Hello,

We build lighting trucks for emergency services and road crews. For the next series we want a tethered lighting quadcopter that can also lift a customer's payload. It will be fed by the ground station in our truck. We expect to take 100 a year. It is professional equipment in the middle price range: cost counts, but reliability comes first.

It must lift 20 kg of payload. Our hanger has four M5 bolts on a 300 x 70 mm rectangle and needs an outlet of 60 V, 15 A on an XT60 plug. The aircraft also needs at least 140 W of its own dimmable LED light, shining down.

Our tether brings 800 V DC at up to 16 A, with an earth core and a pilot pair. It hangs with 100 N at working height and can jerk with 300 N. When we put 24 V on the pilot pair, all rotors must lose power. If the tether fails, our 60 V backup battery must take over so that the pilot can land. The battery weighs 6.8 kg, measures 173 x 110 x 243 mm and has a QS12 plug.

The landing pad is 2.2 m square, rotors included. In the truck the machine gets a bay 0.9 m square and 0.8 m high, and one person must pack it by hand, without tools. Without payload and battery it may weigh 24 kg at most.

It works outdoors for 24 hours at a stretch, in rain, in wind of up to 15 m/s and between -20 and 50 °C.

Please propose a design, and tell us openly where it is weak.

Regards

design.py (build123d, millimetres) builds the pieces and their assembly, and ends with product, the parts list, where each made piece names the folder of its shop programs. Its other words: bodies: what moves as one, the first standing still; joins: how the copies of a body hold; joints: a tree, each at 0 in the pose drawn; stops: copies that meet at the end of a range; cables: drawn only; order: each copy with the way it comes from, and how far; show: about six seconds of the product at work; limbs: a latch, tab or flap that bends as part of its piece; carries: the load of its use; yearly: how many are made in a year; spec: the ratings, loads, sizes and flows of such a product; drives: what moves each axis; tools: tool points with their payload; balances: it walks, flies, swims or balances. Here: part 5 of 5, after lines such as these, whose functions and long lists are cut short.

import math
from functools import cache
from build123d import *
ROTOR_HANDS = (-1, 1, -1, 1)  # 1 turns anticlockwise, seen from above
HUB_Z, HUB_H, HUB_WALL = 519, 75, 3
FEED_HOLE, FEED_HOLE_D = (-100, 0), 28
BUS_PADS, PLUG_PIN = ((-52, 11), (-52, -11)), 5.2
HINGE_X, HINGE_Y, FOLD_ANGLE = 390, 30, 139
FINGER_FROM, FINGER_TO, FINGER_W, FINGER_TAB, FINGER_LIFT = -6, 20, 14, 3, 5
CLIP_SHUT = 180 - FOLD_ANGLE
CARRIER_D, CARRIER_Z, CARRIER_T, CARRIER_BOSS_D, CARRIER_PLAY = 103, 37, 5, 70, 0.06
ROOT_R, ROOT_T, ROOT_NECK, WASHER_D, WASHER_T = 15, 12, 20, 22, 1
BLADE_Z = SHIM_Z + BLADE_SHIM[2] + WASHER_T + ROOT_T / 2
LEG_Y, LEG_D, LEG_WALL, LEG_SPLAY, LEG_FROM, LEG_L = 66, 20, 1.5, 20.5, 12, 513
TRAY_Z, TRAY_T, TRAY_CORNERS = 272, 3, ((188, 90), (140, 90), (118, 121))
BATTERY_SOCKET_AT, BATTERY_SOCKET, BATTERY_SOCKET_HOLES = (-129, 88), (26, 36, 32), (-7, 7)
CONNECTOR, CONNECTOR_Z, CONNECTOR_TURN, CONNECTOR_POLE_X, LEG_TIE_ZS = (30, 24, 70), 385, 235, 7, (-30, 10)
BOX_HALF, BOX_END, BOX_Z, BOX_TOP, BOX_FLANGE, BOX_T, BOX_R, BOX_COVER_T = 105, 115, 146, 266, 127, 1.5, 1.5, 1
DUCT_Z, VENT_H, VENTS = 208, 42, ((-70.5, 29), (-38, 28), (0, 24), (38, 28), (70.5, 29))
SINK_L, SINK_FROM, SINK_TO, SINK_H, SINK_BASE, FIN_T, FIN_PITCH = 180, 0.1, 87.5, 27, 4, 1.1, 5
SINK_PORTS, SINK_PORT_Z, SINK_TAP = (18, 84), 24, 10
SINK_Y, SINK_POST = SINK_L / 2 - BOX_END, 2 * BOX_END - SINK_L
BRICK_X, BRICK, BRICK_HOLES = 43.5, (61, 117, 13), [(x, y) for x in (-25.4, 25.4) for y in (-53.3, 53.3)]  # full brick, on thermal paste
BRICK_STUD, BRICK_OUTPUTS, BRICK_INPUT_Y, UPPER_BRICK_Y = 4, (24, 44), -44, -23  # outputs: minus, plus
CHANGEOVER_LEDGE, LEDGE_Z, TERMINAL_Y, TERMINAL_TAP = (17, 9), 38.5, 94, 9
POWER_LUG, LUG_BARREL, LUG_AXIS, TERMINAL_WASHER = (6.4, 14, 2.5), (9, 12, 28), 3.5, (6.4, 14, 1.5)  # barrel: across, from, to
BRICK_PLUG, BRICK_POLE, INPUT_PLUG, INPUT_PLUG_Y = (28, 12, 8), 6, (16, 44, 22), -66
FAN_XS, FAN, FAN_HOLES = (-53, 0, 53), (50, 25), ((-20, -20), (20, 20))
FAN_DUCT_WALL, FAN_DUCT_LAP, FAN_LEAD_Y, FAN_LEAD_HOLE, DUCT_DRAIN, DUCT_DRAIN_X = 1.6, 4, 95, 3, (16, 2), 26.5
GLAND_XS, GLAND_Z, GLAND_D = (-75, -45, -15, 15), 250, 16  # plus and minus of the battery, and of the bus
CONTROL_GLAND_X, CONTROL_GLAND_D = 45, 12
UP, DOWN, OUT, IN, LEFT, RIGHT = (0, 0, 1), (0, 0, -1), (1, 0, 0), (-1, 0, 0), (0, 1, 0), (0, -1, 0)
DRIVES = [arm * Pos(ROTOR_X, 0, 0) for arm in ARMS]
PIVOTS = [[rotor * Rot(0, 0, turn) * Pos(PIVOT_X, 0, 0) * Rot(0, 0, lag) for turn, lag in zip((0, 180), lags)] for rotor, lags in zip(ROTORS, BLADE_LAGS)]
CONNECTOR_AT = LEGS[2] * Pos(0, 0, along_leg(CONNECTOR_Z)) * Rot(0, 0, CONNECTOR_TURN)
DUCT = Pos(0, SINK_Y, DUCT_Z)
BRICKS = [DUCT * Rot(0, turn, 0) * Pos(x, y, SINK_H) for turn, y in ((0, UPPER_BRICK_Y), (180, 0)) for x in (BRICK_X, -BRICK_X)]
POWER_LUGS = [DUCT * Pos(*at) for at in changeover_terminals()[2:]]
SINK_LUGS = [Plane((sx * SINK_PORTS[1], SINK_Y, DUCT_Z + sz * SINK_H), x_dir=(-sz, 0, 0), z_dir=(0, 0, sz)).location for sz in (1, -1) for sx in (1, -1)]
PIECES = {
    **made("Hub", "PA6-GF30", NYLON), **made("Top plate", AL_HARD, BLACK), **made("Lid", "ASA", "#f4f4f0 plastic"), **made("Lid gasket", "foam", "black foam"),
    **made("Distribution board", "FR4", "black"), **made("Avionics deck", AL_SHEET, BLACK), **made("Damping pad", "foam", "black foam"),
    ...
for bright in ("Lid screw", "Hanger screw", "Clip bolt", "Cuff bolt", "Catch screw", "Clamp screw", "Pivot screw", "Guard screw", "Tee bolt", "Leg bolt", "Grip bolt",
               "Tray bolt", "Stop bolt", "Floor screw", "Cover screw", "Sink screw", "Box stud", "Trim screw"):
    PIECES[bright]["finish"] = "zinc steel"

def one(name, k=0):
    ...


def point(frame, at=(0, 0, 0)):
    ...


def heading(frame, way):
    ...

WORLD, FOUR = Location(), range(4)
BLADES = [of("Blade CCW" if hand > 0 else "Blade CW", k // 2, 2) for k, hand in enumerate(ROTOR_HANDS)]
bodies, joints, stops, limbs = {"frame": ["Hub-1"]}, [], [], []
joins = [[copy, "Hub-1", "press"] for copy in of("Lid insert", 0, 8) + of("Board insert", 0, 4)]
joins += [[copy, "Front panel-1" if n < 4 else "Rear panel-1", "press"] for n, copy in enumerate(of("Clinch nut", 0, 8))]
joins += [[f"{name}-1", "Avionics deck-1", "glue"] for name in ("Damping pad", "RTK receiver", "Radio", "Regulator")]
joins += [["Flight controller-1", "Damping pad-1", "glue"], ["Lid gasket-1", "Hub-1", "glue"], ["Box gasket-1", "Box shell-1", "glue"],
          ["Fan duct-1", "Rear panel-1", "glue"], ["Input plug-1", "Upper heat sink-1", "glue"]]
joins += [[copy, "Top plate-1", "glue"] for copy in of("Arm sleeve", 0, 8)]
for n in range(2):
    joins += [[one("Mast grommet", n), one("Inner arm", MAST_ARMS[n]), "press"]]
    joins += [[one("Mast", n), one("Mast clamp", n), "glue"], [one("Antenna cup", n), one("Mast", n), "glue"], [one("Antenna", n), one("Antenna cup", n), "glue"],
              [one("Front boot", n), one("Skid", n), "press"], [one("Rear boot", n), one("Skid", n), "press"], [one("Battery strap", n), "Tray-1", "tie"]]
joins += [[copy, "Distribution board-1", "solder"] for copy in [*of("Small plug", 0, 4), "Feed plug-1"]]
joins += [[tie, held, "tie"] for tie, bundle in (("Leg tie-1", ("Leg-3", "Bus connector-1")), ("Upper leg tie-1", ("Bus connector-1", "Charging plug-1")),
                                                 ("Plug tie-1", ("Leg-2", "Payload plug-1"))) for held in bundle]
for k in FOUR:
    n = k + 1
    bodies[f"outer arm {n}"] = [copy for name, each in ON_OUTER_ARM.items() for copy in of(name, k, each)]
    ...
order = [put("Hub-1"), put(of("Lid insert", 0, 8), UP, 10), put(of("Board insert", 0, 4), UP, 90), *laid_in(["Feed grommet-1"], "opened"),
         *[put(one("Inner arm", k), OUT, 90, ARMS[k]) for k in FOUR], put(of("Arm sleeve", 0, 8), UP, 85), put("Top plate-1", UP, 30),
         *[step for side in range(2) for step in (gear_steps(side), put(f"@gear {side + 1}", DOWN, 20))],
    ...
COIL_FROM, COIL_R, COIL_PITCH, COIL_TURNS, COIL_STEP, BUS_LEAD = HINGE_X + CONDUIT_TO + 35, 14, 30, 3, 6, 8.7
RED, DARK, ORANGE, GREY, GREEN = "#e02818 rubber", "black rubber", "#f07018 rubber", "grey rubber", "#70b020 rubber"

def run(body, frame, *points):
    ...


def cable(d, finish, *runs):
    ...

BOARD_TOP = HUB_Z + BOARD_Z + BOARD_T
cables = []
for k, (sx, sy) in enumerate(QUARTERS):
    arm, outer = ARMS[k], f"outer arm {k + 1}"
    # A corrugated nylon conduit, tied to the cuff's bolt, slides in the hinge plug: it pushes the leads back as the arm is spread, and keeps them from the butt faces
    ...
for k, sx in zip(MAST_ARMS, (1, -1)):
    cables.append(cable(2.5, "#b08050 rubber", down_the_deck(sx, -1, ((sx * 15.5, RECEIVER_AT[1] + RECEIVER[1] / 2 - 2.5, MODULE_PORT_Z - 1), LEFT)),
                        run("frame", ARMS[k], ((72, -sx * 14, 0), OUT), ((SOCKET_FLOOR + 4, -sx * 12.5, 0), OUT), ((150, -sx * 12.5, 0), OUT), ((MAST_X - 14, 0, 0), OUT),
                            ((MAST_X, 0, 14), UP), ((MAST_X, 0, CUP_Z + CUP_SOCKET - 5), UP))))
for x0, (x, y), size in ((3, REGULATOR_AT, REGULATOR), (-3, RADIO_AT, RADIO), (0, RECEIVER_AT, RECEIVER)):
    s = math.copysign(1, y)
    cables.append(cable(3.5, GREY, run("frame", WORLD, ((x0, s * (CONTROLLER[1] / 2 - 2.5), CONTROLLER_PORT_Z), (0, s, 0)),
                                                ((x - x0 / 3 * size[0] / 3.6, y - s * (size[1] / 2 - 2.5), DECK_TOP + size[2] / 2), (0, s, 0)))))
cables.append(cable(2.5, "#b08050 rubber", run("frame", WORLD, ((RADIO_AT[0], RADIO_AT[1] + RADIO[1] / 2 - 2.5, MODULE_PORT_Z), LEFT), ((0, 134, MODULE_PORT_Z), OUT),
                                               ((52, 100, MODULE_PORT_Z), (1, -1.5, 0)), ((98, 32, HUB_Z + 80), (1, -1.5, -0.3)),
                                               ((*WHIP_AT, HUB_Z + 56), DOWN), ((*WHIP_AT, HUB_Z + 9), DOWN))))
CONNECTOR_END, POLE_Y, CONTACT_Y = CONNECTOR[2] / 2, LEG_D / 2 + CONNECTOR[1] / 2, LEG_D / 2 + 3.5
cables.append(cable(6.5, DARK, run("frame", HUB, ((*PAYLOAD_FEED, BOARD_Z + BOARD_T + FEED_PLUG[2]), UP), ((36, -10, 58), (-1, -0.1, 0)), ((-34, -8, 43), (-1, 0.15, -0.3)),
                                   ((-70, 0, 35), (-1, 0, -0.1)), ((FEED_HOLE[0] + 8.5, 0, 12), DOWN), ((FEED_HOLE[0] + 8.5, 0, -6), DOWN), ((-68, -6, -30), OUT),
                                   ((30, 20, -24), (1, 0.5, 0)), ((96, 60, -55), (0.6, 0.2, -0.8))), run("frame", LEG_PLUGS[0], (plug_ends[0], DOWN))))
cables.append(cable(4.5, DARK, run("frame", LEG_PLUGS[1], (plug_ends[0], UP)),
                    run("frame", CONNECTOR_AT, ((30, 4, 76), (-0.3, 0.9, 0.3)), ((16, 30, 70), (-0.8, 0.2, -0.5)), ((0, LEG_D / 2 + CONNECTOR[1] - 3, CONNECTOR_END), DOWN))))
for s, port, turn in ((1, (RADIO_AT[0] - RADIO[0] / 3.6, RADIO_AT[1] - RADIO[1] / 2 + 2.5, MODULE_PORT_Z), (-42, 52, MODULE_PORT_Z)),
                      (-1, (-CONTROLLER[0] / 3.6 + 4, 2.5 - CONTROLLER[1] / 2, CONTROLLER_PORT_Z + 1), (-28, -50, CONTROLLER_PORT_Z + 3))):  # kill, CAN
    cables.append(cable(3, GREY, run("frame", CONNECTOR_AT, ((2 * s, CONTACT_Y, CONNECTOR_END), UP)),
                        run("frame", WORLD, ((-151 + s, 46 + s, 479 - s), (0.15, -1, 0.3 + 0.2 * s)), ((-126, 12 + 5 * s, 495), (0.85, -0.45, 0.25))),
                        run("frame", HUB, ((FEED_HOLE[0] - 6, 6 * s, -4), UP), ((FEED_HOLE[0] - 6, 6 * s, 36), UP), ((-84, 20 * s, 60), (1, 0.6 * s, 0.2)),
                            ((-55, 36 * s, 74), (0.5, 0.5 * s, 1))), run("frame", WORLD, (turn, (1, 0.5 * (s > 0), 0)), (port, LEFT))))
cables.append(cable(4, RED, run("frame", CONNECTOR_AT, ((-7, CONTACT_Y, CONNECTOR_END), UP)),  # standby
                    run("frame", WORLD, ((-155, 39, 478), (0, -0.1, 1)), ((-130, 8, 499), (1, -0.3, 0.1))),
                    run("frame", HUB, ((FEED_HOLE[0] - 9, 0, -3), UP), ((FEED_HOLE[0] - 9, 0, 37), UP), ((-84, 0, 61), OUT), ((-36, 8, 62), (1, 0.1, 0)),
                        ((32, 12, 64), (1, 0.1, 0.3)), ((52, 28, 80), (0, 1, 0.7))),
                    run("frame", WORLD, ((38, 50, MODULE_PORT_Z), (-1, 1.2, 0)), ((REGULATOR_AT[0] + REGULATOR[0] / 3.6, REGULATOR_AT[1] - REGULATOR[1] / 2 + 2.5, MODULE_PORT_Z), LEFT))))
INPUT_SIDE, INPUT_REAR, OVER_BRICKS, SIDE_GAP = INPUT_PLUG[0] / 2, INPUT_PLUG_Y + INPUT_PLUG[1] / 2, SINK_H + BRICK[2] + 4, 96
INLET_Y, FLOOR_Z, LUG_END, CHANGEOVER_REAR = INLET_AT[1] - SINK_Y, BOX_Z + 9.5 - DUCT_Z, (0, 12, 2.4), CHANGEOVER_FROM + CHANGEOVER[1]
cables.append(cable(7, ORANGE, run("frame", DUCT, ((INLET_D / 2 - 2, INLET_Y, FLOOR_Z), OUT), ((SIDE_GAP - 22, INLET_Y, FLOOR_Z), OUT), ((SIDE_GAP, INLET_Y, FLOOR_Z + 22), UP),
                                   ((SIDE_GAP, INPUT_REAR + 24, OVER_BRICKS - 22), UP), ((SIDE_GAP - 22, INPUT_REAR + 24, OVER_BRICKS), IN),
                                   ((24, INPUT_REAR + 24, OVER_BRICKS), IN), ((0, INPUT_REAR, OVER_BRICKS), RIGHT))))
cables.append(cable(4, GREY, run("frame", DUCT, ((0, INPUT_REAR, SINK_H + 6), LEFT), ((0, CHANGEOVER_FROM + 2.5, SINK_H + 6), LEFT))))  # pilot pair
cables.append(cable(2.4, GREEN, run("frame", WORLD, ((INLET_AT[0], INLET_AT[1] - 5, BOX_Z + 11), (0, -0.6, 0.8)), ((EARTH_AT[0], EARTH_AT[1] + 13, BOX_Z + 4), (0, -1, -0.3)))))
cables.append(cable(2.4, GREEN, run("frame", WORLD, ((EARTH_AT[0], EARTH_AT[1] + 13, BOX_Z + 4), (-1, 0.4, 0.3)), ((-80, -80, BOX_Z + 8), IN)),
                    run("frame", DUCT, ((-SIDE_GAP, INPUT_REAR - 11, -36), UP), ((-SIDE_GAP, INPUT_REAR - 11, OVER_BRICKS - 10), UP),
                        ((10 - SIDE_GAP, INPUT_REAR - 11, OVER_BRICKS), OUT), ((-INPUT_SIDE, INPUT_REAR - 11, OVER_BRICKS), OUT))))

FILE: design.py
for n, side in enumerate((1, -1)):
    cables.append(cable(2.4, GREEN, run("frame", DUCT, ((side * INPUT_SIDE, INPUT_REAR - 5, OVER_BRICKS), (side, 0, 0)), ((side * 72, INPUT_REAR - 5, OVER_BRICKS), (side, 0, 0)),
                                        ((side * SINK_PORTS[1], INPUT_REAR + 8, SINK_H + 10), (0, 1, -0.6))), run("frame", SINK_LUGS[n], (LUG_END, RIGHT))))
    cables.append(cable(2.4, GREEN, run("frame", SINK_LUGS[n], (LUG_END, LEFT)),
                        run("frame", DUCT, *[((side * 93, -33, s * (SINK_H - 8)), DOWN) for s in (1, -1)]),
                        run("frame", SINK_LUGS[n + 2], (LUG_END, RIGHT))))
    for s in (1, -1):  # plus and minus, each at the brick's own pole
        pole, y = ((s * BRICK_POLE, BRICK_INPUT_Y - BRICK_PLUG[1] / 2, BRICK[2] + BRICK_PLUG[2] / 2), LEFT), INPUT_PLUG_Y - 17.5 - 2 * s * side
        cables.append(cable(2.4, ORANGE, run("frame", DUCT, ((side * INPUT_SIDE, y, OVER_BRICKS - 1), (side, 0, 0)), ((side * (BRICK_X - 10) + s * BRICK_POLE, y, OVER_BRICKS - 1), (side, 0, 0))),
                            run("frame", BRICKS[n], pole)))
        cables.append(cable(2.4, ORANGE, run("frame", DUCT, *[((side * x, y, OVER_BRICKS + 2.5), (side, 0, 0)) for x in (INPUT_SIDE, SIDE_GAP - 10)],
                                             ((side * SIDE_GAP, y, OVER_BRICKS - 8), DOWN), ((side * SIDE_GAP, y, -26), DOWN), ((side * 78, y + 8, -OVER_BRICKS), (-side, 0.2, 0))),
                            run("frame", BRICKS[3 - n], pole)))
for x in FAN_XS:
    cables.append(cable(2, DARK, run("frame", WORLD, ((x, FAN_LEAD_Y, DUCT_Z + FAN[0] / 2), UP), ((x, FAN_LEAD_Y, DUCT_Z + SINK_H + 1), UP)),
                        run("frame", DUCT, *[((x, y, SINK_H + 8), RIGHT) for y in (FAN_LEAD_Y - SINK_Y - 7, CHANGEOVER_REAR + CHANGEOVER_LEDGE[0])])))


def out_of_the_box(n):
    """From the barrel of lug n, through its gland."""
    return [*run("frame", POWER_LUGS[n], ((0, LUG_BARREL[2], LUG_AXIS), LEFT)), *run("frame", WORLD, ((GLAND_XS[n], BOX_END + 27, GLAND_Z), LEFT))]


for n, (s, colour, pad) in enumerate(zip((1, -1), (RED, DARK), BUS_PADS)):
    x, rear, z = BATTERY_SOCKET_AT[0] + 5 * s, BATTERY_SOCKET_AT[1] + BATTERY_SOCKET[1] / 2, TRAY_Z + TRAY_T + 10
    cables.append(cable(BUS_LEAD, colour, out_of_the_box(n), run("frame", WORLD, (((x + GLAND_XS[n]) / 2, 180 - 8 * s, (z + GLAND_Z) / 2), (-1, 0, 0.55 + 0.15 * s)),
                                                                 ((x, BOX_END + 27, z), RIGHT), ((x, rear, z), RIGHT))))
    cables.append(cable(BUS_LEAD, colour, out_of_the_box(n + 2),
                        run("frame", WORLD, ((GLAND_XS[n + 2] - 58, 206 - 5 * s, GLAND_Z), IN), ((-115 + 4 * s, 196 - 5 * s, GLAND_Z + 6), (-1, -0.4, 0.25)),
                            ((-166 + 7 * s, 136, 284), (-0.5, -0.7, 0.4 + 0.1 * s)), ((-194 + 4 * s, 99 + 8 * s, 317 - 3 * s), (-0.45, -0.5, 0.75))),
                        run("frame", CONNECTOR_AT, ((s * CONNECTOR_POLE_X, POLE_Y, -CONNECTOR_END), UP))))
    cables.append(cable(BUS_LEAD, colour, run("frame", CONNECTOR_AT, ((s * CONNECTOR_POLE_X, POLE_Y, CONNECTOR_END), UP)),
                        run("frame", WORLD, ((-150 - s, 55 + 8 * s, 472 + 6 * s), (0.4 - 0.1 * s, -1, 0.55)), ((-124, 12 + 6 * s, 484), (0.8, -0.6, 0.1)),
                            ((FEED_HOLE[0] + 2, 5 * s, HUB_Z - 4), UP), ((FEED_HOLE[0] + 2, 5 * s, HUB_Z + 26), UP),
                            (((FEED_HOLE[0] + pad[0]) / 2, 8 * s, HUB_Z + 50), OUT), ((*pad, HUB_Z + 26), DOWN), ((*pad, BOARD_TOP), DOWN))))
cables.append(cable(6.5, GREY, run("frame", DUCT, ((CONTROL_GLAND_X, CHANGEOVER_REAR - 2.5, GLAND_Z - DUCT_Z + 2), LEFT)),  # control cable
                    run("frame", WORLD, ((CONTROL_GLAND_X, BOX_END - 12, GLAND_Z), LEFT), ((CONTROL_GLAND_X, BOX_END + 27, GLAND_Z), LEFT), ((-35, 220, GLAND_Z), IN),
                        ((-124, 209, GLAND_Z + 6), (-1, -0.4, 0.25)), ((-182, 136, 284), (-0.45, -0.8, 0.4)), ((-208, 100, 312), (-0.3, -0.6, 0.75))),
                    run("frame", CONNECTOR_AT, ((0, LEG_D / 2 + CONNECTOR[1] - 4, -CONNECTOR_END), UP))))


def all_arms(joint, values):
    return {f"{joint} {k + 1}": value for k, value in enumerate(values)}


spin = [hand * 360 for hand in ROTOR_HANDS]
show = [{"light": True, "seconds": 0.4},
        {"move": all_arms("rotor", spin), "seconds": 0.8},
        {"move": all_arms("rotor", [6 * turn for turn in spin]), "seconds": 2.4, "steady": True},
        {"move": all_arms("catch", [FINGER_LIFT] * 4), "seconds": 0.2},
        {"move": {name: value for joint in joints for name, value in joint.get("after", {}).items()}, "seconds": 1.2},
        {"move": all_arms("fold", [FOLD_ANGLE] * 4), "seconds": 1.5},
        {"move": all_arms("clip", [-CLIP_SHUT] * 4), "seconds": 0.5}]

product = {
    "name": "Tethered lighting quadcopter", "yearly": 100, "pieces": PIECES, "bodies": bodies, "joins": joins, "joints": joints, "stops": stops, "limbs": limbs,
    # 100 rpm/V is 0.095 N m/A. A propeller lifts 135 N at 2750 rpm with 6 N m (63 A), and 265 N at 3800 rpm with 12.1 N m (127 A)
    "drives": [{"joint": f"rotor {k + 1}", "by": [one("Stator core", k), one("Magnet set", k)], "rated": 6.5, "peak": 12.2, "speed": 22800, "brake": False} for k in FOUR],
    "tools": [{"on": "Tray-1", "at": [0, 0, TRAY_Z], "payload_kg": 20}],
    "balances": True, "cables": cables, "order": order, "show": show,
    "carries": [{"on": ["Tray-1"], "newtons": 265}],  # the payload and the backup battery
    "spec": {"grams": 18500, "volts": 60, "watts": 12000,
             "loads": [*[{"on": one("Stator carrier", k), "newtons": 270, "way": UP, "at": point(DRIVES[k], (0, 0, CARRIER_Z))} for k in FOUR],
                       *[{"on": blade, "newtons": 2850, "way": heading(pivot, OUT), "at": point(pivot, (ROOT_NECK, 0, BLADE_Z))}
                         for k in (0, 1) for blade, pivot in zip(BLADES[k], PIVOTS[k])],  # their pulls at 3800 rpm
                       {"on": "Tether eye-1", "newtons": 300, "way": DOWN}]},  # a jerk of the tether
}
